**Kick-off: suction pool cleaner head**

Our pool-fitting customers want a cleaner that works off the filter pump they already have. We'll supply the head with a metre of leader hose and everything needed to connect it at the skimmer weir. Plan for 20,000 kits a year.

**Supply.** The pump's suction is the only power: 75 litres a minute, with a 12 kPa drop across the cleaner. Stronger pumps are common, so the owner must be able to limit the vacuum without tools. The lowest limit must lie above 12 kPa but below 15, and the highest above 20.

**Connections.** Sectional pool hose has a 32 mm bore and 38 mm cuffs, 36.5 mm at the male tip with a 1:20 taper. Weir sockets run from 38 to 50 mm. Some weirs need the hose to leave at 45 degrees.

**Work.** It must roam the floor unattended and come back down from the walls. Flat debris 7 mm thick must get in under it. Anything up to 15 mm that gets inside must pass through to the hose. It must not mark a vinyl liner.

**Size and mass.** No wider than 450 mm, so that it gets past steps and ladders. The whole kit must weigh under 2 kg dry.

**Abuse.** Owners lift the head out by its hose while it is full: allow 75 N along the hose. A blocked inlet puts 0.5 bar of vacuum on the walls.

**Environment.** Sun, chlorine and salt, all season. No lead, and nothing that rusts.

**Upkeep.** Owners must be able to clear a blockage and change the parts that wear with bare hands.

**Our shop.** We are plastics moulders. Our moulds draw cores only in line with or square to each other, never at an odd angle. Final assembly is a small bench team, so keep it to simple hand work.

**Design reasoning**

**What 15 watts has to do**

The supply is 75 l/min at 12 kPa: 0.00125 m³/s × 12,000 Pa = 15 W. That must carry the dirt and move the head. The same water path must pass 15 mm pieces, so anything with fine clearances is out.

Two loads size the structure: 0.5 bar on the walls when the foot is blocked, and 75 N along the hose.

**Walking without a gearbox**

A turbine driving feet through gears is one way. Its blades would have to let 15 mm pieces through, and its gears and bearings would need protection from sand. A pulsing rubber diaphragm has no gears, but it closes on whatever passes and stops working once it is punctured.

I choose a rocking wedge, the hammer, which shuts two passages in turn. Each closure stops a column of water and jolts the body, while the other passage keeps flowing. The body's axis stands at 48 degrees to the floor, so the jolt has a forward part (cos 48° = 0.67) and a lifting part (0.74).

**The hammer sets the throat**

The hammer's tip rocks loose in a groove, so there is no pin to wear or catch hair. Its seats stand 35 degrees apart and the wedge takes 23, which leaves 12 degrees of swing. At its 87.5 mm radius the open gap is 2 × 87.5 × sin 6° = 18 mm, enough for a 15 mm piece.

The water has force to spare: 12 kPa on a 29 × 60 mm window is 21 N. At a little over 50 mm from the tip that makes 1.1 N m. The hammer is TPU because it lands on every stroke. A PP cover with a 36 × 56 mm inlet clicks in below and keeps it in its groove.

**Holding the floor, but not too hard**

A soft TPU disc, 392 mm over its fin tips, turns freely on the foot. Its web has a radius of 184 mm, so each kilopascal beneath it presses with 106 N. Using the full 450 mm would raise that area by about a third and add drag, not drive. Four 15 mm holes let water in under the disc.

A TPU foot pad takes the wear. Its eight slots are 20 mm wide at the floor and 8.5 mm high, which admits the 7 mm debris. If the disc seals, two side intakes of 290 mm² together are there to keep the hammer beating, which is to be tested. The price is that some of the water never sweeps the floor.

**Coming back down a wall**

A timed steering mechanism would need another drive. A float high on the body and weights low down do the job passively.

The float is a PP shell and belly, welded together over a foam block with 1.1 N of lift. The belly floods. The float swings through 132 degrees on two stub shafts, and oversize slots let it tilt about 5 degrees.

With lead barred, the weights are sawn 316 flat bar: two of 39 g beside the hammer and one of 102 g in a clip under the tube. Under water they pull 0.18 kg × 9.81 × 7/8 = 1.5 N. Clip and float bracket each have three settings along the tube, because the balance needs tuning in a pool. A TPU strap bows out under the leaning body, so that steps and ladder rungs strike it and not the tube.

**A hollow body from straight cores**

Inside, the body is wider at its middle than above the hammer or at the outlet, so a straight core couldn't leave it in one piece. I split it into lower housing, tube section, hammer chamber and foot. The housing's cores leave through the foot and the collar. The tube's long forked core also forms the web between the two passages. The foot is separate because its mouth would trap the housing's core.

All four are ASA, which stands sunlight and takes solvent cement; PP would not cement.

The housing's flat sides are its largest panels under vacuum. At the chamber's mouth it is 2.7 mm thick and 68 mm high inside. As a clamped strip it sees 0.05 × 68² / (2 × 2.7²) = 16 MPa, against roughly 40 MPa for ASA. The tube is rounder, and its web braces the flanks over most of their length.

**A swivel that can leak**

A leak here only lets in pool water, so there is no seal. An acetal bush, an HDPE washer and an acetal spigot stack under a PP nut, with 0.55 mm of end play. The 75 N pull bears on a ring between 41.3 and 43.9 mm across: 75 / 174 mm² = 0.4 MPa. Two pips lock the nut.

The leader hose is bought, 32 mm × 1 m. Its male cuff goes into a socket 0.4 mm narrower than itself, past a ring that bites. I estimate that this holds 135 N.

**At the weir**

The adapter is an HDPE cone, 35 to 51 mm over 65 mm. A 38 mm socket meets it 12 mm from the tip and a 50 mm socket about 59 mm from it. Its wide end takes either the elbow or a 38 mm male end.

A one-piece 45 degree elbow needs a core at 45 degrees, so it is two PP legs, spin welded.

The control valve is a PP tube with a sprung flap that opens inward. On the first peg the 316 spring is stretched 20.7 mm: 20.7 × 0.336 N/mm = 7.0 N, at 24 mm from the hinge, or 0.17 N m. The plate has about 830 mm², centred 15.5 mm from the hinge, so it lifts at 13 kPa. The other two pegs give about 17 and 21 kPa, and the owner moves the spring by hand, against about 9 N. The hinge is a bought 3 × 32 mm grooved pin.

The spring is soft so that the vacuum hardly climbs as the flap opens. One of 0.83 N/mm, stretched 8.4 mm, would lift at 13 kPa too, but fully open it would pull 18.9 × 0.83 = 15.7 N at 15.9 mm from the hinge, which takes 19 kPa and misses the limit of 15. The soft one needs most when half open: 26.5 × 0.336 = 8.9 N at 20.2 mm, or 14 kPa.

**Bench order and upkeep**

- Before the bench: bed the ballast bars on the chamber and cement it into the housing, then cement on the tube and foot. Weld the float over its foam, and spin weld the elbow.
- Drop in the hammer and click in the cover.
- Work on the disc and stretch the foot pad over the foot's bead.
- Stack the swivel and screw down the nut.
- Clip on the float bracket, float, weight and strap, stick on the label and push in the hose.
- Pin the flap into its valve and hook on the spring.

There are no screws, cables or seals. The owner pulls the cover with a finger to reach the hammer, and peels off the pad to free the disc. The cemented chamber can't be replaced.

**Check against the brief**

- Width 450 mm: met, 392 mm.
- Kit under 2 kg: 1.7 kg estimated, to be weighed.
- 7 mm debris: the foot's slots admit it, at 8.5 mm; whether the disc's rim rides over it is to be tested.
- 15 mm pieces through the head: 18 mm gap at the hammer; the whole path is to be tested with balls on both strokes.
- 75 litres a minute at 12 kPa: to be tested.
- Vacuum limits: 13, 17 and 21 kPa by calculation for a spring without initial tension, to be tested. The flap opens gradually, so the vacuum rises above each figure, to 14, 19 and 25 kPa, before it is fully open. On the first peg that stays below 15, unless the spring has more than 0.6 N of initial tension. A close-wound one usually has 2 N or more, and would lift at about 17 kPa, so this one must be wound with its coils just apart. Its pull may also stray only 7% either way, a tolerance to be agreed with its maker. Fully open, the flap's 300 mm² pass about 57 l/min at 14 kPa (0.6 × 300 mm² × 5.3 m/s). A pump with more to spare drives the vacuum on up, so the port must be sized for the strongest pump, which the buyer has yet to name. The head gets each limit less the hose's loss, still to be worked out.
- 75 N on the hose: the flange is lightly loaded; the cuff's grip is to be tested, wet and warm.
- 0.5 bar: 16 MPa in the housing's side by hand calculation; housing and tube are to be tested, above all around the side intakes and at the step above the heel, where the wall thins to about 2 mm.
- Roaming, and returning from walls: to be tested. The float's small tilt is the doubtful point.
- Hose cuffs, weir sockets and 45 degree exit: met; the ends have the 1:20 taper from a 36.5 mm tip, the cone spans 35 to 51 mm and the elbow turns 45 degrees.
- Liner: disc and foot pad are soft TPU, but a plain wall meets the hose or the PP nut first; marking is to be tested.
- No lead: met, all weights are 316.
- Sun, chlorine, salt and rust: to be tested over a season. The only metal is 316, which can still pit in crevices in salt water, such as around the ballast bars. Plain PP turns brittle in sunlight and chlorine attacks acetal: the grades must be settled before release.
- Upkeep by hand: missed, because the chamber takes the hammer's blows and is cemented in. Nor can the flap's pressed pin be drawn by hand; it needs one that can. The rest is provided for; the cover's pull, estimated at 30 N, is to be tested. Chamber and foot must click in instead, which the model doesn't have: clips have to be worked out, and tested, that stand the hammer's blows, 0.5 bar and a 75 N lift while the disc clings to the floor, yet open by hand.
- Moulds: met; every core draws in line or square.
- Simple hand work: met at the bench. Float and elbow each need a welding machine, and the cement needs process control, so float, elbow and the cemented body reach the bench ready joined, from the moulding floor or a contractor; the cost is to be worked out.

Two more weak spots: a hard tug on the float can unhook its bracket, and on dry ground the soft disc can't hold the head upright. The bracket still needs deeper hooks or a catch, and the owner a note to lay the head down.

design.py (build123d, millimetres) builds the pieces and their assembly, and ends with product, the parts list, where each made piece names the folder of its shop programs. Its other words: bodies: what moves as one, the first standing still; joins: how the copies of a body hold; joints: a tree, each at 0 in the pose drawn; holds_by: the pair that keeps a setting, or hand, or load; stops: copies that meet at the end of a range; springs: their two ends; order: each copy with the way it comes from, and how far; show: about six seconds of the product at work; slack: loose by nature, but captive; beside: lies by the product; yearly: how many are made in a year; spec: the ratings, loads, sizes and flows of such a product; turn: leaves its place by turning; lead: screwed in along its way; drives: what moves each axis. Part 1 of 2:

FILE: design.py
"""Hammer-action suction pool cleaner, with its leader hose and weir fittings."""

import math
from functools import cache

from build123d import *


# Pieces of the body are drawn with X along its leaning axis, Y across and Z toward the float.
LEAN = 48
AXIS_HEIGHT = 17  # where the body's axis crosses the disc's
BODY = Location((0, 0, AXIS_HEIGHT), (0, -LEAN, 0))
UPRIGHT = BODY.inverse()
DRAFT = 1
SLOPE = math.tan(math.radians(DRAFT))

# Disc
DISC_R, DISC_BORE, DISC_WEB = 184, 90, 2.6
HUB_R, HUB_UNDER, HUB_TOP = 58, 16, 20.5
DISC_MID = (121, 14.3)
DISC_HOLE, DISC_HOLE_R = 15, 95
FIN_GROUPS, FIN_PITCH = 8, 10
FIN_TIP = (196, 13)
SHORT_FIN = [(151, 8.5), (164, 17.5), (177, 19.5), (189, 17.5)]
LONG_FIN = [(118, 13.5), (134, 17.5), (155, 18), (186, 15.8)]
SHORT_FIN_T, LONG_FIN_T, FIN_DRAFT = 4.6, 6.4, 2.5

# Foot and foot pad
BASE_Z = 23
FOOT_PLATE_R, FOOT_PLATE_HALF, FOOT_PLATE_T = 56.5, 46.5, 2
NECK_R, MOUTH_R = 44.5, 42.2
BEAD_R, BEAD_UNDER, BEAD_TOP = 47, 8.5, 11
PAD_R, PAD_BORE_R, PAD_WALL_R, PAD_TOP = 60, 42.5, 51.8, 15  # leaves the disc's hub 1.2 of end play
PAD_SOLE, PAD_GROOVE_R, PAD_GROOVE_W = 5, 48, 3.5
PAD_SLOTS, PAD_SLOT_W, PAD_LUG_W = 8, 20, 14  # the slots reach up to the foot's rim: 1280 mm2, for two thirds of the water

# Lower housing. Rows: station, half width, top, bottom, roundness of the upper and the lower corners.
COLLAR, SEAM, LAP, LAP_WALL, COLLAR_WALL = 186, 0.8, 10, 1.6, 3.1
COLLAR_ROW = (31.5, 35.5, -35.5, 0.95, 0.95)
HEEL_ROWS = [(-50, 31.5, 44.5, -35.6, 0.13, 0.25), (42, 30.7, 39, -35.2, 0.13, 0.3), (44, 30.7, 39.6, -35.2, 0.13, 0.3), (57, 30.5, 34.2, -35.1, 0.16, 0.36), (62, 30.5, 35.4, -35.1, 0.2, 0.39)]
THROAT_ROWS = [HEEL_ROWS[-1], (85, 30.3, 34.6, -35, 0.37, 0.55), (110, 30.3, 34.4, -35, 0.7, 0.72), (140, 30.6, 34.7, -35.1, 0.9, 0.9), (COLLAR - SEAM, *COLLAR_ROW)]
WAIST = 146  # the two cores meet here
CHAMBER_ROWS = [(-60, 29, 41.9, -33.6, 0.1, 0.18), (44, 28, 35.7, -32.5, 0.1, 0.24), (57, 27.8, 32.1, -32.3, 0.11, 0.3), (85, 27.5, 31.8, -32, 0.3, 0.51),
                (110, 27.25, 31.55, -31.75, 0.67, 0.69), (WAIST, 26.9, 31.2, -31.4, 0.91, 0.91)]
WEB_T = 2.4
WING_SPAN, WING_ROOT, WING_FRONT, WING_CORNER = 64, 27, 42, 22
WING_CURL, WING_CURL_R, WING_T = (-26.5, 24), 16, (3.2, 2.2)
TONGUE_HALF, TONGUE_END = 37, -55
INTAKE_L, INTAKE_H, INTAKE_X = 24, 8, -4  # 290 mm2 that keep the hammer beating when the disc seals
LABEL_AT, LABEL_SIZE, LABEL_T = 14, (42, 52), 0.2

# Crest, spine and slanted ribs along the top. Rows: station, height, radius.
HOUSING_CREST = [(68, 32.8, 7), (82, 34.9, 10), (112, 36.7, 17.5), (145, 37.2, 19), (COLLAR - SEAM, 37.6, 19.5)]
TUBE_CREST = [(COLLAR, 37.6, 19.5), (240, 36.8, 21.2), (410, 35.6, 20.6), (450, 33.4, 15.5), (494, 25.2, 5)]
SPINE_R, SPINE_SUNK, RIB_R, RIB_SUNK, RIB_SLANT = 1.9, 0.4, 2.4, 1.2, 0.6
HOUSING_RIBS = [126 + 25.5 * k for k in range(3)]
TUBE_RIBS = [224 + 52 * k for k in range(5)]

# Tube section
SHOULDER = 500
TUBE_ROWS = [(COLLAR, *COLLAR_ROW), (198, 31.3, 35.2, -35.3, 0.95, 0.95), (232, 30.1, 31, -32.5, 0.95, 0.95), (300, 29.8, 30.2, -32, 0.95, 0.95),
             (400, 29.2, 29.6, -31.2, 0.95, 0.95), (470, 28.7, 28.4, -30.4, 0.95, 0.95), (SHOULDER, 28.2, 27.6, -29.4, 0.95, 0.95)]
BORE_ROWS = [(COLLAR + LAP, 28.4, 32.4, -32.4, 0.95, 0.95), (204, 28.2, 31.7, -32, 0.95, 0.95), (232, 27.6, 28.4, -29.9, 0.95, 0.95),
             (SHOULDER - 2.6, 25.1, 25, -26.4, 0.95, 0.95)]
CREST_BORE = [(COLLAR + LAP, 19.4, 14), (415, 17.1, 14.2), (450, 12.6, 17.4), (486, 5, 19)]  # station, radius, centre height
POCKET_FIRST, POCKET_PITCH, POCKET_RIB = 209, 50, 4.4
POCKET_END = 495.5  # the last pocket runs on to the shoulder, to leave no lump
POCKET_Z, POCKET_HALF, POCKET_FLOOR, POCKET_FLARE = 1, 5.5, 23, 0.35
POCKET_PAD_AT, POCKET_PAD = 480, (10, 7, 1)
RAIL_Y, RAIL_WALL = (19.8, 16.2), 3.2  # inner face of the wall behind the pockets, at both ends of the bore
TUBE_WEB_T, TUBE_WEB_END, TUBE_WEB_CUT = 1.5, 410, 16.3  # the web between the two passages, which thickens with the long core's draft
LUG_T, LUG_HOLE = 4.4, 4.4
TUBE_LUGS = [(428 + 18 * k, -39) for k in range(3)]
COLLAR_LUG, HOUSING_LUG = (199, -40), (128, -42)

# Hammer, its chamber, cover and ballast
HAMMER_AT, HAMMER_L, HAMMER_W, HAMMER_TIP_R, HAMMER_ANGLE, HAMMER_SWING = 138, 90, 35, 2.5, 23, 12
HAMMER_R = HAMMER_L - HAMMER_TIP_R
SEAT_ANGLE = (HAMMER_ANGLE + HAMMER_SWING) / 2
CHEEK, WEB_SUNK, DIMPLE_D, DIMPLE_DEPTH = 3.5, 2.2, 9.5, 6
HAMMER_POCKET = [(-25, 1.2), (-79.5, 10.3)]
CHAMBER_MOUTH, CHAMBER_WALL, CHAMBER_HALF, CHAMBER_HIGH = 41.5, 2.2, (18.8, 17.8), 29.6
WINDOW_HALF, WINDOW_END, SILL_END = 14, 116, 59
SILL_LINE = [(50, 28.8), (WINDOW_END, 23.2)]
COVER_T, INLET, INLET_R, INLET_OFFSET = 2.5, (36, 56), 8, 1.5
COVER_RAIL, COVER_RAIL_Y, COVER_EAR = (2.4, 16), 16.5, 8
COVER_PIN_AT, COVER_PIN_Z, COVER_PIN_D, COVER_HOLE_D = CHAMBER_MOUTH - COVER_T, 19.5, 3.8, 4.6
COVER_HOLE_AT, COVER_RAMP = COVER_PIN_AT + 0.4, (1.4, 1)  # each pin ends in a 35 degree ramp, which is all that stands in its hole
COVER_ARM, COVER_ARM_ROOT, COVER_SLIT, HAMMER_PLAY = 2.3, 5, 1.4, 1
BALLAST, BALLAST_FROM, BALLAST_TOP, BALLAST_BED = (56, 5.5, 15.875), 44.3, -1.9, 0.5
SHELF_END, SHELF_Y, SHELF_T, BALLAST_RIB_T = 84, 26, 2.2, 1.2

# Clip-on weight and float bracket
CLASP_W, CLASP_IN, CLASP_T, CLASP_HOOK = 19, 30.2, 3, 27.5
WEIGHT_AT, WEIGHT_BLOCK = 244, (21.5, 13.5)
TRIM_WEIGHT = (19.05, 60, 11.112)
PIVOT = (374, 6)
SEATS = [WEIGHT_AT, 272, 294, *(PIVOT[0] + 11 * k for k in range(3))]  # three settings each for the weight and the float
SEAT_KEY_R, SEAT_R = 1.2, 1.4
BRACKET_HOOK, BRACKET_BACK = 26.4, 4.5  # its hooks reach 2.6 into the rails
PIN_D, PIN_L, PIN_HEAD, PIN_HEAD_L = 9.4, 23, 12.4, 5
PIN_LAND, PIN_TIP = 1, 11.4  # from its land each head tapers to a tip that enters the float's slot freely
PIN_POCKET, PIN_WEB = (18, 3), 2.6  # cores out each stub shaft up to its head

# Float, drawn with X from its pivot to its nose. Roof rows: station, shoulder height, shoulder half width.
FLOAT_REST, FLOAT_SWING, FLOAT_TILT = 24.1, 132, 5  # it swings from its belly on the tube to its fork on the tube
FLOAT_L, FLOAT_HALF, FLOAT_WALL, FLOAT_CROWN = 216, 42.3, 2.2, 2.5
ROOF_ROWS = [(-15, 7.5, 39.5), (3, 11.5, 39.5), (28, 16.6, 39), (61, 21.6, 37.5), (94, 24.8, 36.5), (122, 25.4, 35.5), (150, 24.2, 35), (178, 20.2, 34.5), (195, 15.6, 33.5), (220, 3.5, 32)]
ARM_IN, ARM_END_R, ARM_FLOOR, FORK_FROM, FORK_TO = 34.5, 11, 38, 45, 118
ARM_SLOT = (16.8, 11.8)
THROAT_FROM, HEAD_FROM = 97, 135
FOAM_UNDER, FLOOD_HOLES, VENT_AT, FLOOD_D = -3, [(161, 7), (161, -7)], (202, 0), 4
DIRECTOR_AT, DIRECTOR_H, DIRECTOR_TIP = 1.3, 0.5, 0.25  # the 60 degree energy director on the belly's rim, under the shell's wall
FLOAT_RIBS = [151 + 15 * k for k in range(3)]
BELLY_ROWS = [(0, HEAD_FROM, FLOAT_L, FLOAT_HALF), (-9, 143.5, 204, 41.5), (-18, 150, 189, 38.5), (-27, 154, 175, 30), (-34.4, 157, 163, 14)]  # height, rear, front, half width

# Bumper strap. Rows: station, height, width, thickness.
STRAP_ROWS = [(*HOUSING_LUG, 24, 6), (152, -48, 24, 6), (180, -63, 19, 6), (216, -90, 15, 6), (252, -109, 15, 6), (294, -115, 15, 6),
              (332, -106, 15, 6), (367, -83, 18, 6), (402, -54, 24, 6), (*TUBE_LUGS[0], 22, 6)]

# Hose swivel, drawn with Z along the body from the tube's shoulder
THREAD_D, THREAD_ROOT, THREAD_PITCH, THREAD_L, THREAD_START, THREAD_TURNS = 46, 44, 3, 11, 2, 2.5
OUTLET_D, FLANGE_D = 39, 44
DETENT_R, DETENT_L = 23.85, 1.5  # two pips under the thread, over which the nut clicks home
OUTLET = Location((SHOULDER, 0, 0), (0, 90, 0))
INSERT_T, WASHER_T, FLANGE_T, END_PLAY, JOURNAL_D = 2, 1.5, 3, 0.55, 34.2
FLANGE_Z = THREAD_L + INSERT_T + WASHER_T
NUT_D, NUT_TOP_D, NUT_L, NUT_BORE, NUT_RIBS, NUT_TURN = 50, 47.5, 32, 41.3, 8, 22.5
SPIGOT_D, SPIGOT_END, SPIGOT_BORE = 40.7, 40, 30
SPIGOT_SEAT = FLANGE_Z + FLANGE_T + 0.5  # where the tip of the hose's male cuff comes to rest in it
SPIGOT_SQUEEZE = 0.4  # its socket is so much narrower than the cuff that is pushed home
SPIGOT_RING = [(32, 0), (32.6, 0.3), (33.4, 0.3), (35.5, 0)]  # station and height of the ring inside it that bites on the cuff

# Sectional pool hose has 38 mm cuffs on a 1:20 taper, male at one end and female at the other. Every socket and tube end of the kit has that taper:
# swivel, leader hose, any further sections, valve, elbow if needed, weir adapter
CUFF_TIP_D, CUFF_L, CUFF_TAPER, CUFF_SEAT = 36.5, 30, 1 / 20, 28

# Leader hose
HOSE_D, HOSE_ROOT, HOSE_BORE, HOSE_PITCH = 43, 37.5, 32, 6.8
HOSE_FROM, HOSE_STRAIGHT, HOSE_BENDS = SPIGOT_SEAT + CUFF_L, 176, [(172, 124), (700, 10)]
HOSE_BAND = range(15, 19)
CUFF_GRIP = 0.08  # the soft male cuff is drawn pushed home, as the socket and its ring pinch it
FEMALE_CUFF_D, FEMALE_CUFF_L = 42, 36

# Weir fittings
ELBOW_AT, ELBOW_HEADING, ELBOW_ANGLE, ELBOW_LEG, ELBOW_D = (394, -111), -48, 45, 46, 41.5
ELBOW_SEAM, ELBOW_LAP, ELBOW_LAP_R = 11, 4.5, (19.9, 19.5)  # the welded lap under the first coarse rib
ELBOW_UPPER_SEAT = 22  # how deep a male end goes into the upper leg, so that it wedges well before it meets the weld
ELBOW_SLANT = Rot(0, ELBOW_ANGLE, 0)
ELBOW_TIP_D, ELBOW_RIBS = 42.4, [27.2 - 4.2 * k for k in range(7)]  # the fine ribs' crests lie on a 1:20 taper too, which has this size at the leg's end
ADAPTER_AT, ADAPTER_D, ADAPTER_H, ADAPTER_WALL = (396, -219), (51, 35), 65, 2  # cone for weir sockets of 38 to 50 mm
ADAPTER_SEATS = (12, 34)  # how deep the elbow's ribbed leg and a 38 mm male end go into its wide end
ADAPTER_RESERVE = 6  # the elbow's seat runs on so much further, so that the leg wedges before it meets the step
VALVE_AT, VALVE_HEADING, VALVE_H, VALVE_D, VALVE_WALL = (512, -177), -70, 127, 38.8, 2
VALVE_WAIST, VALVE_RINGS, VALVE_KNOB, VALVE_EAR = (39, 88), (41, 45), (234, 69), (75, 5)  # knob: bearing and height; ear: height and reach
VALVE_BORE = 33
PORT_Z, PORT_HALF, PORT_FLOOR, PORT_END = 72, 16, 52, 44
FLAP_AT, FLAP_T, FLAP_SWING, FLAP_HUB_R, HINGE_D = (40, 56), 3.2, 30, 4, 3
LEVER_L, LEVER_LEAN, LEVER_T, LEVER_Y = 36, 6, 4.5, 23.5
PLATE_LEAN, PLATE_GAP = 30, 0.3  # the plate leans into the port like a throttle, and opens 300 mm2
HINGE = Pos(FLAP_AT[0], 0, FLAP_AT[1])
SPRING_Y, SPRING_D, SPRING_WIRE, SPRING_COILS, SPRING_FREE = -28, 7.5, 0.8, 35, 40
SPRING_PEGS = [(2.5 - 8.75 * k, 66.5 - 5 * k) for k in range(3)]  # fanned across the spring's line, so that its coil clears the unused ones
PEG_D, PEG_HEAD, PEG_GROOVE = 3.4, 5.6, 2.4


def polar(radius, angle):
    return radius * math.cos(math.radians(angle)), radius * math.sin(math.radians(angle))


def at(rows, x):
    """The row at x, on curves that pass through the given rows and never overshoot them."""
    rates = [[(v - u) / (b[0] - a[0]) for u, v in zip(a, b)] for a, b in zip(rows, rows[1:])]
    slopes = [rates[0], *([2 * p * q / (p + q) if p * q > 0 else 0 for p, q in zip(a, b)] for a, b in zip(rates, rates[1:])), rates[-1]]
    k = max(0, min(sum(row[0] <= x for row in rows) - 1, len(rows) - 2))
    step = rows[k + 1][0] - rows[k][0]
    t = (x - rows[k][0]) / step
    return [(1 + 2 * t) * (1 - t) ** 2 * a + t * (1 - t) ** 2 * step * p + t * t * (3 - 2 * t) * b + t * t * (t - 1) * step * q
            for a, b, p, q in zip(rows[k], rows[k + 1], slopes[k], slopes[k + 1])]


def straight_at(rows, x):
    """The row at x, on straight lines between the given rows."""
    k = max(0, min(sum(row[0] <= x for row in rows) - 1, len(rows) - 2))
    t = (x - rows[k][0]) / (rows[k + 1][0] - rows[k][0])
    return [a + (b - a) * t for a, b in zip(rows[k], rows[k + 1])]


def even(rows, count):
    return [at(rows, rows[0][0] + (rows[-1][0] - rows[0][0]) * k / (count - 1)) for k in range(count)]


def conic(start, corner, end, weight=math.sqrt(0.5)):
    return Edge.make_bezier(start, corner, end, weights=[1, weight, 1])


def flat(points):
    return Face(Wire.make_polygon(points))


def across(x, y, z, height=0):
    """A rectangle across X, by its half sizes."""
    return flat([(x, -y, height - z), (x, y, height - z), (x, y, height + z), (x, -y, height + z)])


def oval(x, half, top, bottom, upper, lower, inset=0.0):
    """A section of the body, from a rounded box to an oval. Its keel has draft toward both sides."""
    up_y, up_z, low_y, low_z = upper * half - inset, upper * top - inset, lower * half - inset, -lower * bottom - inset
    half, top, bottom = half - inset, top - inset, bottom + inset
    edges = [Edge.make_line((x, up_y - half, top), (x, half - up_y, top))]
    for side in (1, -1):
        y = side * half
        heel = (x, y - side * low_y, bottom + (half - low_y) * SLOPE)
        edges += [conic((x, y - side * up_y, top), (x, y, top), (x, y, top - up_z)),
                  Edge.make_line((x, y, top - up_z), (x, y, bottom + low_z)),
                  conic((x, y, bottom + low_z), (x, y, bottom + half * SLOPE), heel),
                  Edge.make_line(heel, (x, 0, bottom))]
    return Face(Wire(edges))


def ring(x, radius, height):
    """A circle across the body, with its seam at the bottom."""
    return Face(Wire.make_circle(radius, Plane((x, 0, height), x_dir=(0, 0, -1), z_dir=(1, 0, 0))))


def bead(points, radius):
    """A round bead along the arc through three points."""
    path = Edge.make_three_point_arc(*points)
    inward = path.arc_center - path @ 0
    return Solid.sweep(Face(Wire.make_circle(radius, Plane(path @ 0, x_dir=inward, z_dir=path % 0))), path)


def turned(points):
    """A solid of revolution about Z from (radius, height) points."""
    return Solid.revolve(flat([(r, 0, z) for r, z in points]), 360, Axis.Z)


def thread_ridge(root, crest, land, start, angle):
    """A moulded right-hand ridge about Z with 60 degree flanks and a round crest, from the height start at the given angle."""
    foot = root + math.copysign(0.3, root - crest)
    edge = crest + math.copysign(0.12, root - crest)
    half = land / 2 + abs(edge - foot) * math.tan(math.radians(30))
    corners = [(edge, 0, start + land / 2), (foot, 0, start + half), (foot, 0, start - half), (edge, 0, start - land / 2)]
    section = Face(Wire([*(Edge.make_line(a, b) for a, b in zip(corners, corners[1:])), Edge.make_three_point_arc(corners[-1], (crest, 0, start), corners[0])]))
    half_turn = Solid.sweep(section, Edge.make_helix(THREAD_PITCH, THREAD_PITCH / 2, root, center=(0, 0, start)), is_frenet=True)
    return [half_turn.moved(Pos(0, 0, k * THREAD_PITCH / 2) * Rot(0, 0, angle + 180 * k)) for k in range(round(2 * THREAD_TURNS))]


def detent(grow):
    """A pip with 45 degree flanks and a ramp on top; grown, it is the notch in the nut."""
    foot = THREAD_ROOT / 2 - 0.3
    rows = [(-grow, DETENT_R + grow), (DETENT_L - 0.6 + grow, DETENT_R + grow), (DETENT_L + grow, DETENT_R + grow - 0.7)]
    return Solid.make_loft([Wire.make_polygon([(r, 0, z), (foot, r - foot, z), (foot, foot - r, z)]) for z, r in rows], ruled=True)


def slanted_ribs(crest, stations, reach):
    """Pairs of ribs that run down and back from the spine, over the crest to the angle reach."""
    ribs = []
    for station in stations:
        for side in (1, -1):
            points = []
            for angle, sunk in ((4, RIB_SUNK + 0.5), (reach / 2, RIB_SUNK), (reach, RIB_SUNK + 0.3)):
                x, top, radius = at(crest, station - RIB_SLANT * polar(at(crest, station)[2], angle)[1])
                up, out = polar(radius - sunk, angle)
                points.append((x, side * out, top - radius + up))
            ribs.append(bead(points, RIB_R))
    return ribs


def cuff_r(run):
    """The radius of the hose taper, so far from a male end's tip."""
    return (CUFF_TIP_D + run * CUFF_TAPER) / 2


def strap_lug(x, z, root):
    """A saw-tooth lug under the body, with the hole for the strap's pips."""
    with BuildPart() as lug:
        with BuildSketch(Plane.XZ) as outline:
            Polygon((x - 6.5, root), (x - 5.5, z - 6), (x + 1.5, z - 6), (x + 11, z + 2), (x + 11.3, root), align=None)
            fillet(outline.vertices().sort_by(Axis.Y)[:2], 2)
            with Locations((x, z)):
                Circle(LUG_HOLE / 2, mode=Mode.SUBTRACT)
        extrude(amount=LUG_T / 2, both=True)
    return lug.part


def make_disc():
    """The soft disc lies flat under suction; it is drawn and moulded with the droop that it has on dry ground"""

    def fin(crest, thickness):
        root = (crest[0][0], crest[0][1] - 1)
        with BuildPart() as blade:
            with BuildSketch(Plane.XZ):
                with BuildLine():
                    Spline(*crest, (FIN_TIP[0], FIN_TIP[1] + 1.2))
                    Polyline((FIN_TIP[0], FIN_TIP[1] + 1.2), FIN_TIP, (DISC_R - 0.5, 1), (160, 6.6), root, crest[0])
                make_face()
            extrude(amount=thickness, both=True)
            with BuildSketch(Plane.YZ):
                Trapezoid(thickness, 25, 90 - FIN_DRAFT, align=(Align.CENTER, Align.MIN))
            extrude(amount=200, mode=Mode.INTERSECT)
            top = blade.faces().filter_by(GeomType.EXTRUSION)[0]
            fillet(top.edges().sort_by(SortBy.LENGTH)[-2:], thickness / 5)
        return blade.part

    short, long = fin(SHORT_FIN, SHORT_FIN_T), fin(LONG_FIN, LONG_FIN_T)
    with BuildPart() as disc:
        with BuildSketch(Plane.XZ):
            with BuildLine():
                ThreePointArc((HUB_R, HUB_TOP), DISC_MID, (DISC_R, DISC_WEB))
                Line((DISC_R, DISC_WEB), (DISC_R, 0))
                ThreePointArc((DISC_R, 0), (DISC_MID[0], DISC_MID[1] - DISC_WEB), (HUB_R + 5, HUB_TOP - DISC_WEB - 0.3))
                Polyline((HUB_R + 5, HUB_TOP - DISC_WEB - 0.3), (HUB_R, HUB_UNDER), (DISC_BORE / 2, HUB_UNDER), (DISC_BORE / 2 + 0.1, HUB_TOP), (HUB_R, HUB_TOP))
            make_face()
        revolve(axis=Axis.Z)
        with PolarLocations(0, FIN_GROUPS, start_angle=180 / FIN_GROUPS):
            add(long)
        with Locations(*[Rot(0, 0, 360 / FIN_GROUPS * group + FIN_PITCH * (k - 1.5)) for group in range(FIN_GROUPS) for k in range(4)]):
            add(short)
        with PolarLocations(DISC_HOLE_R, 4, start_angle=45):
            Cone(DISC_HOLE / 2 - 0.4, DISC_HOLE / 2 + 0.2, 25, align=(Align.CENTER, Align.CENTER, Align.MIN), mode=Mode.SUBTRACT)
    return disc.part


def make_foot():
    """The spool on which the disc turns; a piece of its own so that the housing's core can draw"""
    under = BASE_Z - FOOT_PLATE_T
    side = HEEL_ROWS[0][1]
    with BuildPart() as foot:
        add(turned([(MOUTH_R + 0.2, BEAD_UNDER), (BEAD_R - 1, BEAD_UNDER), (BEAD_R, BEAD_UNDER + 1.2), (BEAD_R, BEAD_TOP - 0.2), (NECK_R, BEAD_TOP), (NECK_R, under - 0.3),
                    (FOOT_PLATE_R, under), (FOOT_PLATE_R, BASE_Z), (0, BASE_Z), (0, under - 0.3), (MOUTH_R, under - 0.3)]))
        with BuildSketch(Plane.XY.offset(under - 1)):
            Circle(MOUTH_R - 0.1)
            Rectangle(2 * MOUTH_R, 2 * CHAMBER_ROWS[0][1], mode=Mode.INTERSECT)
        extrude(amount=5, mode=Mode.SUBTRACT)
        with BuildSketch(Plane.XY.offset(BASE_Z)):  # keys that fit the side intakes, and lips beside the walls
            with Locations((INTAKE_X, side), (INTAKE_X, -side)):
                Rectangle(INTAKE_L - 0.6, 3)
            with Locations((INTAKE_X, side + 1), (INTAKE_X, -side - 1)):
                Rectangle(INTAKE_L + 16, 2)
        extrude(amount=1.5)
        with BuildSketch():
            Ellipse(FOOT_PLATE_R + 14, FOOT_PLATE_HALF + 1)
            Rectangle(-2 * TONGUE_END - 1, 100, mode=Mode.INTERSECT)
        extrude(amount=BASE_Z + 2, mode=Mode.INTERSECT)
    return foot.part


def make_foot_pad():
    """A soft ring on eight ramped shoes, with water slots between them and lugs over the foot's bead"""
    ledge, groove = BEAD_UNDER - 0.05, PAD_GROOVE_W / 2
    with BuildPart() as pad:
        add(turned([(PAD_BORE_R + 1, 0), (PAD_GROOVE_R - groove, 0), (PAD_GROOVE_R - groove + 0.5, PAD_SOLE - 0.8), (PAD_GROOVE_R + groove - 0.5, PAD_SOLE - 0.8), (PAD_GROOVE_R + groove, 0),
                    (PAD_R - 5, 0), (PAD_R, PAD_SOLE - 1.8), (PAD_R, PAD_SOLE), (PAD_WALL_R + 0.4, PAD_SOLE), (PAD_WALL_R, PAD_TOP), (BEAD_R + 0.4, PAD_TOP),
                    (BEAD_R + 0.1, ledge), (PAD_BORE_R + 0.3, ledge), (PAD_BORE_R, PAD_SOLE - 1)]))
        with BuildPart(mode=Mode.PRIVATE) as slot:
            with BuildSketch(Plane.YZ):
                Trapezoid(PAD_SLOT_W, ledge + 0.3, 84, align=(Align.CENTER, Align.MIN))
            extrude(amount=PAD_R + 2)
        with BuildPart(mode=Mode.PRIVATE) as lug:
            add(turned([(NECK_R + 0.1, BEAD_TOP + 0.05), (BEAD_R + 1, BEAD_TOP - 0.2), (BEAD_R + 1, PAD_TOP - 0.5), (NECK_R + 1.6, PAD_TOP - 0.5), (NECK_R + 0.1, BEAD_TOP + 1.8)]))
            with BuildSketch(Plane.YZ):
                Trapezoid(PAD_LUG_W, PAD_TOP, 87, align=(Align.CENTER, Align.MIN))
            extrude(amount=PAD_R, mode=Mode.INTERSECT)
        with PolarLocations(0, PAD_SLOTS, start_angle=180 / PAD_SLOTS):
            add(slot.part, mode=Mode.SUBTRACT)
            add(lug.part)
    return pad.part


def heel_plane():
    (x0, _, z0, *_), (x1, _, z1, *_) = HEEL_ROWS[:2]
    return Plane((LABEL_AT, 0, straight_at(HEEL_ROWS, LABEL_AT)[2]), x_dir=(x1 - x0, 0, z1 - z0), z_dir=(z0 - z1, 0, x1 - x0))


def wing():
    """A flat wing whose tail curls down to the disc."""
    x, z = WING_CURL
    ends = []
    for y, thickness in zip((WING_ROOT, WING_SPAN), WING_T):
        back = (y - WING_ROOT) * SLOPE
        with BuildSketch(Plane.XZ.offset(-y)) as section:
            with Locations((x, z)):
                Circle(WING_CURL_R + thickness / 2)
                Circle(WING_CURL_R - thickness / 2, mode=Mode.SUBTRACT)
            with Locations((x, z + back)):
                Rectangle(30, 30, align=(Align.MAX, Align.MIN), mode=Mode.INTERSECT)
            with Locations((x, z + WING_CURL_R)):
                Rectangle(WING_FRONT - back - x, thickness, align=(Align.MIN, Align.CENTER))
        ends.append(section.sketch.face())
    with BuildPart() as blade:
        loft(ends, ruled=True)
        with BuildSketch() as plan:
            with Locations((WING_FRONT + 0.5, WING_SPAN + 0.3)):
                Rectangle(120, 60, align=(Align.MAX, Align.MAX))
            fillet(plan.vertices().group_by(Axis.X)[-1].sort_by(Axis.Y)[-1], WING_CORNER)
        extrude(amount=60, mode=Mode.INTERSECT)
    return blade.part


def tongue():
    """The heel's lip, which covers the disc's hole at the back."""
    sections = []
    for y in (-TONGUE_HALF, 0, TONGUE_HALF):
        d = abs(y) * SLOPE * 0.7
        tip, root = (TONGUE_END + d, y, BASE_Z + 2.4 - d), (TONGUE_END + 14, y, BASE_Z + 10 - d)
        corners = [root, (TONGUE_END + 13.8 - d, y, BASE_Z), (TONGUE_END + d, y, BASE_Z), tip]
        sections.append(Face(Wire([Edge.make_three_point_arc(tip, (TONGUE_END + 7, y, BASE_Z + 4.9 - d), root), *(Edge.make_line(a, b) for a, b in zip(corners, corners[1:]))])))
    return Solid.make_loft([s.outer_wire() for s in sections], ruled=True)


def lap_row(x, inset):
    return oval(x, *COLLAR_ROW, inset=inset)


@cache
def housing_skin():
    with BuildPart() as skin:
        loft([oval(*row) for row in HEEL_ROWS], ruled=True)
        add(Solid.make_box(300, 200, 100, Plane((-200, -100, BASE_Z - 100))).moved(UPRIGHT), mode=Mode.SUBTRACT)
        loft([oval(*row) for row in even(THROAT_ROWS, 11)])
        crest = even(HOUSING_CREST, 9)
        loft([ring(x, r, z - r) for x, z, r in crest])
        loft([ring(x, SPINE_R, z - SPINE_SUNK) for x, z, _ in crest])
        add(slanted_ribs(HOUSING_CREST, HOUSING_RIBS, 62))
        loft([lap_row(COLLAR - SEAM, LAP_WALL + 0.04), lap_row(COLLAR + LAP, LAP_WALL + 0.2)], ruled=True)  # spigot for the tube
        right = wing()
        add([right.moved(UPRIGHT), right.mirror(Plane.XZ).moved(UPRIGHT), tongue().moved(UPRIGHT)])
        add(strap_lug(*HOUSING_LUG, -33))
        with BuildSketch(heel_plane().offset(-LABEL_T)):
            Ellipse(LABEL_SIZE[0] / 2 + 0.5, LABEL_SIZE[1] / 2 + 0.5)
        extrude(amount=2, mode=Mode.SUBTRACT)
        for side in (1, -1):
            with BuildSketch(Plane.XZ.offset(side * 25)):  # holes for the cover's pins
                with Locations((COVER_HOLE_AT, COVER_PIN_Z), (COVER_HOLE_AT, -COVER_PIN_Z)):
                    Circle(COVER_HOLE_D / 2)
            extrude(amount=side * 8, mode=Mode.SUBTRACT)
            with BuildSketch(Plane(UPRIGHT * Plane.XZ.offset(side * 25).location)):  # side intakes under the wings
                with Locations((INTAKE_X, BASE_Z)):
                    RectangleRounded(INTAKE_L, 2 * INTAKE_H, 5)
            extrude(amount=side * 8, mode=Mode.SUBTRACT)
    return skin.part


def chamber_side(x):
    """The half width of the hammer chamber's outside."""
    return straight_at([(CHAMBER_MOUTH - 1, CHAMBER_HALF[0]), (WAIST, CHAMBER_HALF[1])], x)[1] + CHAMBER_WALL


def ballast_rib(side):
    """A rib along the housing's wall that keeps a ballast bar on its shelf, and steps in to stop its end"""
    length, thickness, width = BALLAST
    end, middle = BALLAST_FROM + length + 0.3, BALLAST_TOP - width / 2
    beside = BALLAST_BED + thickness + 0.2

    def section(x, gap):
        half, y = BALLAST_RIB_T / 2 + (x - BALLAST_FROM) * SLOPE / 2, chamber_side(x) + gap
        return flat([(x, side * p, middle + q) for p, q in ((y, -half), (30, -half), (30, half), (y, half))])

    with BuildPart() as rib:
        loft([section(BALLAST_FROM + 2, beside + 1.6), section(BALLAST_FROM + 6, beside), section(end, beside)], ruled=True)
        loft([section(end, 2.5), section(WAIST, 2.5)], ruled=True)
    return rib.part


@cache
def housing_rooms():
    """The room from the foot to the waist, and the two passages above it"""
    with BuildPart() as lower:
        loft([oval(*row) for row in CHAMBER_ROWS], ruled=True)
        add([ballast_rib(side) for side in (1, -1)], mode=Mode.SUBTRACT)
    with BuildPart() as upper:
        end = COLLAR + LAP
        loft([lap_row(WAIST, COLLAR_WALL + 0.7), lap_row(end, COLLAR_WALL)], ruled=True)
        loft([across(WAIST, 40, WEB_T / 2 + 0.4), across(end, 40, WEB_T / 2 - 0.1)], ruled=True, mode=Mode.SUBTRACT)
    return lower.part, upper.part


def make_lower_housing():
    with BuildPart() as housing:
        add(housing_skin())
        for room in housing_rooms():
            add(room, mode=Mode.SUBTRACT)
    return housing.part


def make_label():
    with BuildPart() as label:
        with BuildSketch():
            Ellipse(LABEL_SIZE[0] / 2, LABEL_SIZE[1] / 2)
        extrude(amount=LABEL_T)
    return label.part


def pocket(start, end, side):
    """One pocket of the rail along the tube's flank."""
    sections = []
    for y, radius in ((rail_y(start) + RAIL_WALL, 1), (POCKET_FLOOR + 10, 1.6)):
        out = y - POCKET_FLOOR
        plane = Plane(((start + end) / 2, side * y, POCKET_Z), x_dir=(1, 0, 0), z_dir=(0, -1, 0))
        with BuildSketch(plane) as section:
            RectangleRounded(end - start - 0.8 + out * 0.12, 2 * (POCKET_HALF + out * POCKET_FLARE), radius)
        sections.append(section.sketch.face().outer_wire())
    return Solid.make_loft(sections, ruled=True)


@cache
def tube_skin():
    with BuildPart() as skin:
        loft([oval(*row) for row in even(TUBE_ROWS, 22)])
        fillet(skin.faces().sort_by(Axis.X)[-1].edges(), 4)
        crest = even(TUBE_CREST, 14)
        loft([ring(x, r, z - r) for x, z, r in crest])
        loft([ring(x, SPINE_R, z - SPINE_SUNK) for x, z, _ in crest])
        add(slanted_ribs(TUBE_CREST, TUBE_RIBS, 85))
        ribs = [POCKET_FIRST + POCKET_PITCH * k for k in range(6)]
        starts, ends = [COLLAR + LAP + 2.5, *(x + POCKET_RIB / 2 for x in ribs)], [*(x - POCKET_RIB / 2 for x in ribs), POCKET_END]
        add([pocket(a, b, side) for a, b in zip(starts, ends) for side in (1, -1)], mode=Mode.SUBTRACT)
        for side in (1, -1):  # a low pad on the floor of the last pocket
            with BuildSketch(Plane.XZ.offset(side * (rail_y(starts[-1]) + RAIL_WALL))):
                with Locations((POCKET_PAD_AT, POCKET_Z)):
                    RectangleRounded(*POCKET_PAD[:2], 1.5)
            extrude(amount=side * POCKET_PAD[2], taper=10)
        add([strap_lug(x, z, -29) for x, z in TUBE_LUGS])
        add(strap_lug(*COLLAR_LUG, -33))
        with BuildSketch(Plane.XZ):  # notches across the keel, in which the clips stay set
            with Locations(*[(x, at(TUBE_ROWS, x)[3] - 0.2) for x in SEATS]):
                Circle(SEAT_R)
        extrude(amount=15, both=True, mode=Mode.SUBTRACT)
        with BuildSketch(Plane.YZ.offset(SHOULDER)):  # threaded neck
            Circle(THREAD_ROOT / 2)
        extrude(amount=THREAD_L)
        with Locations(OUTLET):
            add(thread_ridge(THREAD_ROOT / 2, THREAD_D / 2, 0.85, THREAD_START, 0))
            with PolarLocations(0, 2, start_angle=90):
                add(detent(0))
    return skin.part


def rail_y(x):
    return straight_at([(BORE_ROWS[0][0], RAIL_Y[0]), (BORE_ROWS[-1][0], RAIL_Y[1])], x)[1]


@cache
def tube_rooms():
    """The twin bore with its socket, and the outlet. The web is moulded in, and its end is cemented to the housing's with the lap joint"""
    start, end = BORE_ROWS[0][0], BORE_ROWS[-1][0]
    web = lambda x: (TUBE_WEB_T + (x - start) * SLOPE) / 2
    with BuildPart() as bore:
        loft([oval(*row) for row in BORE_ROWS], ruled=True)
        loft([ring(*row) for row in CREST_BORE], ruled=True)
        for side in (1, -1):  # the wall behind the pockets
            sections = []
            for x, half in ((start, POCKET_HALF + 0.5), (end, POCKET_HALF + 2)):
                y = rail_y(x)
                points = [(y, POCKET_Z + half), (y, POCKET_Z - half), (y + 16, POCKET_Z - half - 7), (y + 16, POCKET_Z + half + 7)]
                sections.append(flat([(x, side * p, q) for p, q in points]))
            loft(sections, ruled=True, mode=Mode.SUBTRACT)
        loft([across(x, 30, web(x)) for x in (start, end)], ruled=True, mode=Mode.SUBTRACT)
        loft([lap_row(COLLAR, LAP_WALL - 0.05), lap_row(start, LAP_WALL + 0.1)], ruled=True)
    with BuildPart() as outlet:
        loft([ring(end, OUTLET_D / 2 - 0.15, 0), ring(SHOULDER + THREAD_L, OUTLET_D / 2, 0)], ruled=True)
        loft([across(x, TUBE_WEB_CUT + (x - TUBE_WEB_END) * SLOPE / 2, web(x)) for x in (TUBE_WEB_END, end)], ruled=True)  # where the two passages meet
    return bore.part, outlet.part


def make_tube_section():
    with BuildPart() as tube:
        add(tube_skin())
        for room in tube_rooms():
            add(room, mode=Mode.SUBTRACT)
    return tube.part


def wedge_face(y, offset, high=None):
    """The vee of the hammer's seats on the plane at y, grown by offset; high squares it off toward the mouth."""
    r = HAMMER_TIP_R + offset
    tangent = (HAMMER_AT + r * math.sin(math.radians(SEAT_ANGLE)), r * math.cos(math.radians(SEAT_ANGLE)))
    knee = tangent[0] - (high - tangent[1]) / math.tan(math.radians(SEAT_ANGLE))
    upper = [(tangent[0], y, tangent[1]), (knee, y, high), (CHAMBER_MOUTH, y, high + (knee - CHAMBER_MOUTH) * SLOPE)]
    points = upper + [(x, y, -z) for x, y, z in reversed(upper)]
    return Face(Wire([*(Edge.make_line(a, b) for a, b in zip(points, points[1:])), Edge.make_three_point_arc(points[-1], (HAMMER_AT + r, y, 0), points[0])]))


def chamber_wedge(offset, high):
    with BuildPart() as wedge:
        extrude(wedge_face(-30, offset, high), amount=60, dir=(0, 1, 0))
        with BuildSketch(Plane.XY.offset(-40)):
            ends = [(CHAMBER_MOUTH - 1, CHAMBER_HALF[0] + offset), (WAIST, CHAMBER_HALF[1] + offset)]
            Polygon(*[(x, -y) for x, y in ends], *reversed(ends), align=None)
        extrude(amount=80, mode=Mode.INTERSECT)
    return wedge.part


def sill_wedge():
    """What lies between the sills of the two windows."""
    with BuildPart() as wedge:
        loft([across(x, WINDOW_HALF + (WINDOW_END - x) * SLOPE, z) for x, z in SILL_LINE], ruled=True)
    return wedge.part


@cache
def chamber_room():
    """The hammer's pocket, with a round groove for its tip, and the windows in both seats."""
    with BuildPart() as room:
        extrude(wedge_face(-20, CHAMBER_WALL, CHAMBER_HIGH), amount=40, dir=(0, 1, 0))
        add(sill_wedge(), mode=Mode.INTERSECT)
        add(chamber_wedge(0, CHAMBER_HIGH))
    return room.part


@cache
def chamber_skin():
    with BuildPart() as skin:
        add(chamber_wedge(CHAMBER_WALL, CHAMBER_HIGH + 1.8))
        with BuildPart(mode=Mode.SUBTRACT):  # ends the sills square
            ends = [(SILL_END, WINDOW_HALF + 1.1), (SILL_END + 12, WINDOW_HALF + 1.4)]
            loft([across(x, y, 40) for x, y in ends], ruled=True)
            with BuildSketch(Plane.XZ):
                Polygon(*[(x, -z) for x, z in SILL_LINE], *reversed(SILL_LINE), align=None)
            extrude(amount=20, both=True, mode=Mode.SUBTRACT)
        flange_end = CHAMBER_ROWS[1][0]
        loft([oval(x, *CHAMBER_ROWS[1][1:], inset=0.2) for x in (CHAMBER_MOUTH, flange_end)], ruled=True)
        fins = [(x, straight_at(CHAMBER_ROWS, x)[1] - 0.2, t / 2) for x, t in ((flange_end, WEB_T + 1.2), (WAIST, WEB_T - 0.7))]
        loft([across(*row) for row in fins], ruled=True)
        for side in (1, -1):  # a shelf under each ballast bar
            sections = []
            for x in (flange_end, SHELF_END):
                d, top = (x - flange_end) * SLOPE / 2, BALLAST_TOP - BALLAST[2] - 0.1
                points = [(chamber_side(x) - 1, top - d), (SHELF_Y - d, top - d), (SHELF_Y - d, top - SHELF_T + d), (chamber_side(x) - 1, top - SHELF_T + d)]
                sections.append(flat([(x, side * y, z) for y, z in points]))
            loft(sections, ruled=True)
    return skin.part


def make_hammer_chamber():
    """The vee on whose narrow shoulders the hammer lands; its fins part the two passages"""
    with BuildPart() as chamber:
        add(chamber_skin())
        add(chamber_room(), mode=Mode.SUBTRACT)
    return chamber.part


def hammer_outline(y, inset):
    """The wedge about its tip, pointing to +X."""
    half = HAMMER_ANGLE / 2
    r = HAMMER_TIP_R - inset
    nose = polar(r, 90 - half)
    run = math.sqrt(HAMMER_R ** 2 - r ** 2)
    corner = (nose[0] - run * math.cos(math.radians(half)), nose[1] + run * math.sin(math.radians(half)))
    p = [(nose[0], y, nose[1]), (corner[0], y, corner[1]), (corner[0], y, -corner[1]), (nose[0], y, -nose[1])]
    return Face(Wire([Edge.make_line(p[0], p[1]), Edge.make_three_point_arc(p[1], (-HAMMER_R, y, 0), p[2]), Edge.make_line(p[2], p[3]), Edge.make_three_point_arc(p[3], (r, y, 0), p[0])]))


def make_hammer():
    """A wedge with two cheeks, a wavy web and six dimples in its curved end"""
    with BuildPart() as hammer:
        extrude(hammer_outline(-HAMMER_W / 2, 0.05), amount=HAMMER_W, dir=(0, 1, 0))
        for side in (1, -1):
            run, rise = polar(1, HAMMER_ANGLE / 2)
            with BuildSketch(Plane((0, 0, 0), x_dir=(-run, 0, side * rise), z_dir=(0, side, 0))):
                with BuildLine():
                    waves = [(11 + 66 * k / 6, HAMMER_TIP_R - WEB_SUNK + 0.6 * (k % 2)) for k in range(7)]
                    Spline(*waves)
                    Polyline(waves[-1], (81, HAMMER_TIP_R + 1), (7, HAMMER_TIP_R + 1), waves[0])
                make_face()
            extrude(amount=HAMMER_W / 2 - CHEEK, both=True, mode=Mode.SUBTRACT)
            with BuildSketch(Plane.XZ.offset(side * HAMMER_W / 2)) as coring:
                Polygon(*[(x, -z) for x, z in reversed(HAMMER_POCKET)], *HAMMER_POCKET, align=None)
                fillet(coring.vertices(), 0.9)
            extrude(amount=-side * (HAMMER_W / 2 - 3), taper=DRAFT, mode=Mode.SUBTRACT)
        with BuildSketch(Plane.YZ.offset(-HAMMER_R)):
            with GridLocations(13, 11.5, 2, 3):
                Circle(DIMPLE_D / 2)
        extrude(amount=DIMPLE_DEPTH, taper=5, mode=Mode.SUBTRACT)
    return hammer.part


def cover_inlet():
    """Long enough to leave the whole of the hammer's 18 mm gap open on both strokes, and waisted where the rails stand."""
    with BuildSketch(Plane.YZ.offset(COVER_PIN_AT)) as inlet:
        with Locations((0, INLET_OFFSET)):
            RectangleRounded(*INLET, INLET_R)
        with GridLocations(2 * COVER_RAIL_Y + 6, 0, 2, 1):
            RectangleRounded(COVER_RAIL[0] + 7, COVER_RAIL[1] + 3, 2, mode=Mode.SUBTRACT)
    return inlet.sketch


def make_hammer_cover():
    """A plate with an offset inlet, two rails that keep the hammer in its groove, and four pins on spring arms.
    A finger hooked in the inlet pulls it out over the pins' ramps"""
    half, tip = CHAMBER_ROWS[1][1] - 0.2, COVER_PIN_Z + 2.5
    with BuildPart() as cover:
        extrude(oval(COVER_PIN_AT, *CHAMBER_ROWS[1][1:-1], 0.5, inset=0.2), amount=COVER_T, dir=(1, 0, 0))
        with BuildSketch(Plane.YZ.offset(COVER_PIN_AT)):  # the arms' backs lie against the housing's walls
            with GridLocations(2 * half - COVER_ARM + 0.22, 0, 2, 1):
                Rectangle(COVER_ARM + 0.22, 2 * tip)
        extrude(amount=-2.8)
        with BuildSketch(Plane.YZ.offset(COVER_PIN_AT - 2.8)):  # back to front, these ears strike the chamber and the pins can't reach their holes
            with GridLocations(2 * half - COVER_ARM, 0, 2, 1):
                Rectangle(COVER_ARM - 0.1, 2 * COVER_ARM_ROOT)
        extrude(amount=2.8 - COVER_EAR, taper=DRAFT)
        with BuildSketch(Plane.YZ.offset(COVER_PIN_AT)):  # the chamber's flange closes these slits from behind
            with GridLocations(2 * (half - COVER_ARM) - COVER_SLIT, tip + COVER_ARM_ROOT, 2, 2):
                Rectangle(COVER_SLIT, tip - COVER_ARM_ROOT)
            with GridLocations(2 * half, 2 * tip + COVER_SLIT, 2, 2):
                Rectangle(2 * (COVER_ARM + COVER_SLIT), COVER_SLIT)
        extrude(amount=COVER_T, mode=Mode.SUBTRACT)
        with BuildSketch(Plane.YZ.offset(CHAMBER_MOUTH)):
            with GridLocations(2 * COVER_RAIL_Y, 0, 2, 1):
                RectangleRounded(*COVER_RAIL, 0.8)
        extrude(amount=HAMMER_AT - HAMMER_R - CHAMBER_MOUTH - HAMMER_PLAY, taper=DRAFT)
        for side in (1, -1):
            with Locations(*[Plane((COVER_PIN_AT, side * (half - 2), z), z_dir=(0, side, 0)) for z in (COVER_PIN_Z, -COVER_PIN_Z)]):
                add(turned([(0, 0), (COVER_PIN_D / 2, 0), (COVER_PIN_D / 2, 3 - COVER_RAMP[1]), (COVER_PIN_D / 2 - COVER_RAMP[0], 3), (0, 3)]))
        extrude(cover_inlet(), amount=COVER_T, taper=DRAFT, mode=Mode.SUBTRACT)
    return cover.part


def make_ballast():
    with BuildPart() as ballast:
        Box(*BALLAST)
    return ballast.part


def catch(y):
    """The height at which a hook lies on the rail's lower flank."""
    return POCKET_Z - POCKET_HALF - (y - POCKET_FLOOR) * POCKET_FLARE + 0.05


def clasp_outline(x, bottom, top, corner):
    """A U round the tube's underside, with a hook in the rail on each side."""
    keel = at(TUBE_ROWS, x)[3] - 0.05
    with BuildSketch(Plane.YZ) as outline:
        with Locations((0, bottom)):
            Rectangle(2 * (CLASP_IN + CLASP_T), top - bottom, align=(Align.CENTER, Align.MIN))
        fillet(outline.vertices().group_by(Axis.Y)[0], corner)
        with BuildSketch(mode=Mode.SUBTRACT) as inside:
            side = [(CLASP_IN, keel), (CLASP_IN, catch(CLASP_IN)), (CLASP_HOOK, catch(CLASP_HOOK)), (CLASP_HOOK, -3), (CLASP_IN, 3), (CLASP_IN, top)]
            Polygon(*side, *[(-y, z) for y, z in reversed(side)], align=None)
            fillet(inside.vertices().group_by(Axis.Y)[0], corner - CLASP_T)
    return outline.sketch


def seat_key(x):
    """The ridge in a clip that drops into a notch of the keel"""
    with BuildPart() as key:
        with BuildSketch(Plane.XZ):
            with Locations((0, at(TUBE_ROWS, x)[3] - 0.2)):
                Circle(SEAT_KEY_R)
        extrude(amount=6, both=True)
    return key.part


def trim_weight_centre():
    return 0, 0, at(TUBE_ROWS, WEIGHT_AT)[3] - 0.05 - WEIGHT_BLOCK[1] / 2


def make_weight_clasp():
    centre = trim_weight_centre()
    with BuildPart() as clasp:
        extrude(clasp_outline(WEIGHT_AT, centre[2], 7, 4.5), amount=CLASP_W / 2, both=True, taper=0.6)
        with BuildSketch(Plane.YZ):
            with Locations((0, centre[2])):
                RectangleRounded(2 * (CLASP_IN + CLASP_T) + 0.6, WEIGHT_BLOCK[1], 3.5)
        extrude(amount=WEIGHT_BLOCK[0] / 2, both=True, taper=0.6)
        add(seat_key(WEIGHT_AT))
        with Locations(centre):
            Box(*TRIM_WEIGHT, mode=Mode.SUBTRACT)
            with GridLocations(WEIGHT_BLOCK[0], 24, 2, 2):  # windows where the mould holds the weight
                Box(4.4, 4, WEIGHT_BLOCK[1] + 1, mode=Mode.SUBTRACT)
    return clasp.part


def make_trim_weight():
    with BuildPart() as weight:
        Box(*TRIM_WEIGHT)
    return weight.part


def make_float_bracket():
    """A stiff saddle that hugs the tube's underside, with a deep hook in each rail and two headed stub shafts, over which the float's arms spring."""
    _, half, _, keel, _, roundness = at(TUBE_ROWS, PIVOT[0])
    outside, top = CLASP_IN + CLASP_T, PIVOT[1] + 7
    steps = [(x, abs(x) * SLOPE * 0.6) for x in (-CLASP_W / 2, 0, CLASP_W / 2)]
    neck = outside + PIN_L - PIN_HEAD_L
    with BuildPart() as bracket:
        loft([oval(x, outside, 40, keel - BRACKET_BACK, 0.2, roundness, inset=d) for x, d in steps], ruled=True)
        loft([oval(x, half, 50, keel, 0.2, roundness, inset=-d - 0.02) for x, d in steps], ruled=True, mode=Mode.SUBTRACT)
        for side in (1, -1):
            hook = lambda d: [(half + 1, catch(half + 1) + d), (BRACKET_HOOK + d, catch(BRACKET_HOOK) + d), (BRACKET_HOOK + d, -3.5 - d), (half + 1, 4 - 2 * d)]
            loft([flat([(x, side * y, z) for y, z in hook(d)]) for x, d in steps], ruled=True)
        add(seat_key(PIVOT[0]))
        with BuildSketch(Plane.XZ) as ears:
            with Locations((0, top - 0.3)):
                Rectangle(CLASP_W + 1, 70, align=(Align.CENTER, Align.MAX))
            fillet(ears.vertices().group_by(Axis.Y)[-1], 7)
        extrude(amount=40, both=True, mode=Mode.INTERSECT)
        for side in (1, -1):
            with Locations(Plane((0, 0, PIVOT[1]), x_dir=(0, 0, 1), z_dir=(0, side, 0))):
                add(turned([(0, outside - 1), (PIN_D / 2 + 0.8, outside - 1), (PIN_D / 2 + 0.8, outside), (PIN_D / 2, outside + 0.8), (PIN_D / 2, neck), (PIN_HEAD / 2, neck),
                            (PIN_HEAD / 2, neck + PIN_LAND), (PIN_TIP / 2, outside + PIN_L - 0.3), (0, outside + PIN_L)]))
        for side in (1, -1):
            with BuildSketch(Plane.YZ.offset(side * PIN_WEB / 2)):
                with Locations(*[(way * (outside + 0.3 + PIN_POCKET[0] / 2), PIVOT[1]) for way in (1, -1)]):
                    SlotOverall(*PIN_POCKET)
            extrude(amount=side * PIN_HEAD / 2, taper=-2, mode=Mode.SUBTRACT)
    return bracket.part


def deck(z, rear, front, half):
    """A level section of the float: square at the back, with a blunt round nose."""
    x = front - min(55, 0.7 * (front - rear))
    points = [(x, half, z), (rear, half, z), (rear, -half, z), (x, -half, z)]
    return Face(Wire([*(Edge.make_line(a, b) for a, b in zip(points, points[1:])),
                      conic(points[3], (front, -half, z), (front, 0, z), 2.2), conic((front, 0, z), (front, half, z), points[0], 2.2)]))

def float_plan(rear, inset, low=-14, high=34, draft=1.5):
    lean = math.tan(math.radians(draft))
    return Solid.make_loft([deck(z, rear + z * lean, FLOAT_L - inset - z * lean, FLOAT_HALF - inset - z * lean).outer_wire() for z in (low, high)], ruled=True)


@cache
def float_roof(inset):
    """Everything under the float's crowned top and its two chamfers."""
    sections = []
    for x, z, y in even(ROOF_ROWS, 17):
        z, y = z - inset * (1 + max(0, x - 170) / 400), y - 0.4 * inset
        points = [(x, y, z), (x, y + 13, z - 13), (x, y + 13, -30), (x, -y - 13, -30), (x, -y - 13, z - 13), (x, -y, z)]
        sections.append(Wire([*(Edge.make_line(a, b) for a, b in zip(points, points[1:])), Edge.make_three_point_arc(points[-1], (x, 0, z + FLOAT_CROWN), points[0])]))
    return Solid.make_loft(sections)


def fork(grow):
    """The gap between the arms."""
    sections = []
    for z in (-20, 40):
        d = grow + z * SLOPE * 0.7
        y, x = ARM_IN + d, FORK_TO + d
        points = [(FORK_FROM, y, z), (-40, y, z), (-40, -y, z), (FORK_FROM, -y, z)]
        sections.append(Wire([*(Edge.make_line(a, b) for a, b in zip(points, points[1:])), conic(points[3], (x, -y, z), (x, 0, z)), conic((x, 0, z), (x, y, z), points[0])]))
    return Solid.make_loft(sections, ruled=True)


@cache
def float_underside():
    """Everything under the arch of the arms and under the seam with the belly."""
    with BuildPart() as under:
        with BuildSketch(Plane.XZ):
            with BuildLine():
                heel = polar(ARM_END_R, -72)
                ThreePointArc((-ARM_END_R, 0), polar(ARM_END_R, -135), heel)
                ThreePointArc(heel, (50, 0.4), (112, 5.4))
                ThreePointArc((112, 5.4), (125, 4), (HEAD_FROM, 0))
                Polyline((HEAD_FROM, 0), (260, 0), (260, -50), (-50, -50), (-50, 0), (-ARM_END_R, 0))
            make_face()
        extrude(amount=90, both=True)
    return under.part


def arm_recess(side, grow=0.0):
    with BuildPart() as recess:
        with BuildSketch(Plane.XZ.offset(-side * (ARM_FLOOR - grow))):
            with BuildLine():
                top = ThreePointArc((2 - grow, 6.5 + grow), (46, 14.4 + grow), (94 + grow, 18.4 + grow))
                bottom = ThreePointArc((90 + grow, 7.4 - grow), (46, 2.8 - grow), (4 - grow, -6.5 - grow))
                Line(top @ 1, bottom @ 0)
                Line(bottom @ 1, top @ 0)
            make_face()
        extrude(amount=-side * 12, taper=-3)
    return recess.part


def arm_slot(side):
    """The oversize slot, which lets the float tilt as well as swing."""
    with BuildPart() as slot:
        with BuildSketch(Plane.XZ.offset(-side * (ARM_IN - 1))):
            SlotOverall(*ARM_SLOT)
        extrude(amount=-side * 16, taper=-2)
    return slot.part


@cache
def float_skin():
    with BuildPart() as skin:
        add(float_roof(0))
        add(float_plan(-14, 0), mode=Mode.INTERSECT)
        add(fork(0), mode=Mode.SUBTRACT)
        add(float_underside(), mode=Mode.SUBTRACT)
        with BuildSketch(Plane.XZ):  # round ends of the arms
            with BuildLine():
                ThreePointArc((-ARM_END_R, 0), polar(ARM_END_R, 150), polar(ARM_END_R, 115))
                Polyline(polar(ARM_END_R, 115), (30, 26), (-20, 26), (-20, 0), (-ARM_END_R, 0))
            make_face()
        extrude(amount=60, both=True, mode=Mode.SUBTRACT)
        for side in (1, -1):
            add(arm_recess(side), mode=Mode.SUBTRACT)
            for x in FLOAT_RIBS:
                _, z, y = at(ROOF_ROWS, x)
                edge = FLOAT_HALF - 1 - max(0, x - 170) / 14
                crown = lambda inward: (y - inward, z + FLOAT_CROWN * (1 - (1 - inward / y) ** 2))
                line = [(*crown(14), 1.5), (*crown(8), 0.6), (*crown(2.5), 0.4), (y + 2.8, z - 2.8, 0.4), (edge, z - (edge - y), 2.2), (edge - 0.2, z - 12, 0), (edge - 1, z - 17, 0)]
                path = Edge.make_spline([Vector(x, side * out, up - sunk) for out, up, sunk in line])
                add(Solid.sweep(Face(Wire.make_circle(1.3, Plane(path @ 0, x_dir=Vector(side, 0, 0).cross(path % 0) * -1, z_dir=path % 0))), path))
            add(arm_slot(side), mode=Mode.SUBTRACT)
    return skin.part


@cache
def float_rooms():
    """The head's room, and the open hollow behind it that runs out into both arms"""
    with BuildPart() as head:
        add(float_roof(FLOAT_WALL))
        add(float_plan(HEAD_FROM + FLOAT_WALL, FLOAT_WALL, low=-5), mode=Mode.INTERSECT)
    with BuildPart() as throat:
        for z, rear, inset in ((-3, THROAT_FROM - 1, 0), (33, THROAT_FROM + 1.5, 1)):
            with BuildSketch(Plane.XY.offset(z)):
                with Locations((rear, 0)):
                    Rectangle(HEAD_FROM - 0.3 - inset - rear, 2 * (FLOAT_HALF - FLOAT_WALL - inset), align=(Align.MIN, Align.CENTER))
        loft()
        with BuildPart():  # slots in the arms
            with BuildSketch(Plane.XY.offset(-3)):
                with Locations((THROAT_FROM + 3, 0)):
                    Rectangle(28, 2 * (ARM_FLOOR - 1.5), align=(Align.MAX, Align.CENTER))
            extrude(amount=36, taper=0.7)
            add(fork(1.8), mode=Mode.SUBTRACT)
        add(float_roof(FLOAT_WALL), mode=Mode.INTERSECT)
    return head.part, throat.part


def make_float_shell():
    with BuildPart() as shell:
        add(float_skin())
        for room in float_rooms():
            add(room, mode=Mode.SUBTRACT)
    return shell.part


def belly_room(shrink=0.0):
    rows = [(0, 3.7, 4.3, 3.7), (-9, 2.9, 4.1, 2.7), (-18, 2.6, 4.1, 2.7), (-27, 2.4, 4, 4), (-31.5, 2.2, 3.6, 4.6)]  # height; wall at the rear, front and side
    outside = [(-z, *rest) for z, *rest in BELLY_ROWS]
    decks = []
    for z, rear, front, side in rows:
        _, a, b, half = at(outside, -z)
        decks.append(deck(z, a + rear + shrink, b - front - shrink, half - side - shrink).outer_wire())
    return Solid.make_loft(decks, ruled=True), decks[0]


def energy_director():
    """The ridge that melts in the ultrasonic weld and lets the seam close; drawn as moulded, with its tip on the shell's rim"""
    outer, inner = DIRECTOR_AT - DIRECTOR_TIP / 2, DIRECTOR_AT + DIRECTOR_TIP / 2
    with BuildPart() as ridge:
        add(float_plan(HEAD_FROM + outer, outer, low=-DIRECTOR_H, high=0, draft=30))
        add(float_plan(HEAD_FROM + inner, inner, low=-DIRECTOR_H, high=0, draft=-30), mode=Mode.SUBTRACT)
    return ridge.part


@cache
def belly_skin():
    with BuildPart() as skin:
        loft([deck(*row) for row in BELLY_ROWS])
        split(bisect_by=Plane.XY.offset(-DIRECTOR_H), keep=Keep.BOTTOM)
        add(energy_director())
        add(float_plan(HEAD_FROM + FLOAT_WALL + 0.1, FLOAT_WALL + 0.1, low=-DIRECTOR_H, high=2.5))  # lip that locates it in the shell
    return skin.part


@cache
def belly_hollow():
    room, mouth = belly_room()
    with BuildPart() as hollow:
        add(room)
        extrude(Face(mouth), amount=2.5, dir=(0, 0, 1))
        with BuildSketch(Plane.XY.offset(FOAM_UNDER)):  # holes through which the belly floods and drains
            with Locations(*FLOOD_HOLES):
                Circle(FLOOD_D / 2 + 0.5)
        extrude(amount=BELLY_ROWS[-1][0] - FOAM_UNDER - 1, taper=DRAFT)
        with BuildSketch(Plane.XY.offset(FOAM_UNDER)):  # the vent in its steep nose, where the mould shuts on the pin's flank
            with Locations(VENT_AT):
                Circle(FLOOD_D / 2 + 0.8)
        extrude(amount=-16, taper=4)
    return hollow.part


def make_float_belly():
    with BuildPart() as belly:
        add(belly_skin())
        add(belly_hollow(), mode=Mode.SUBTRACT)
    return belly.part
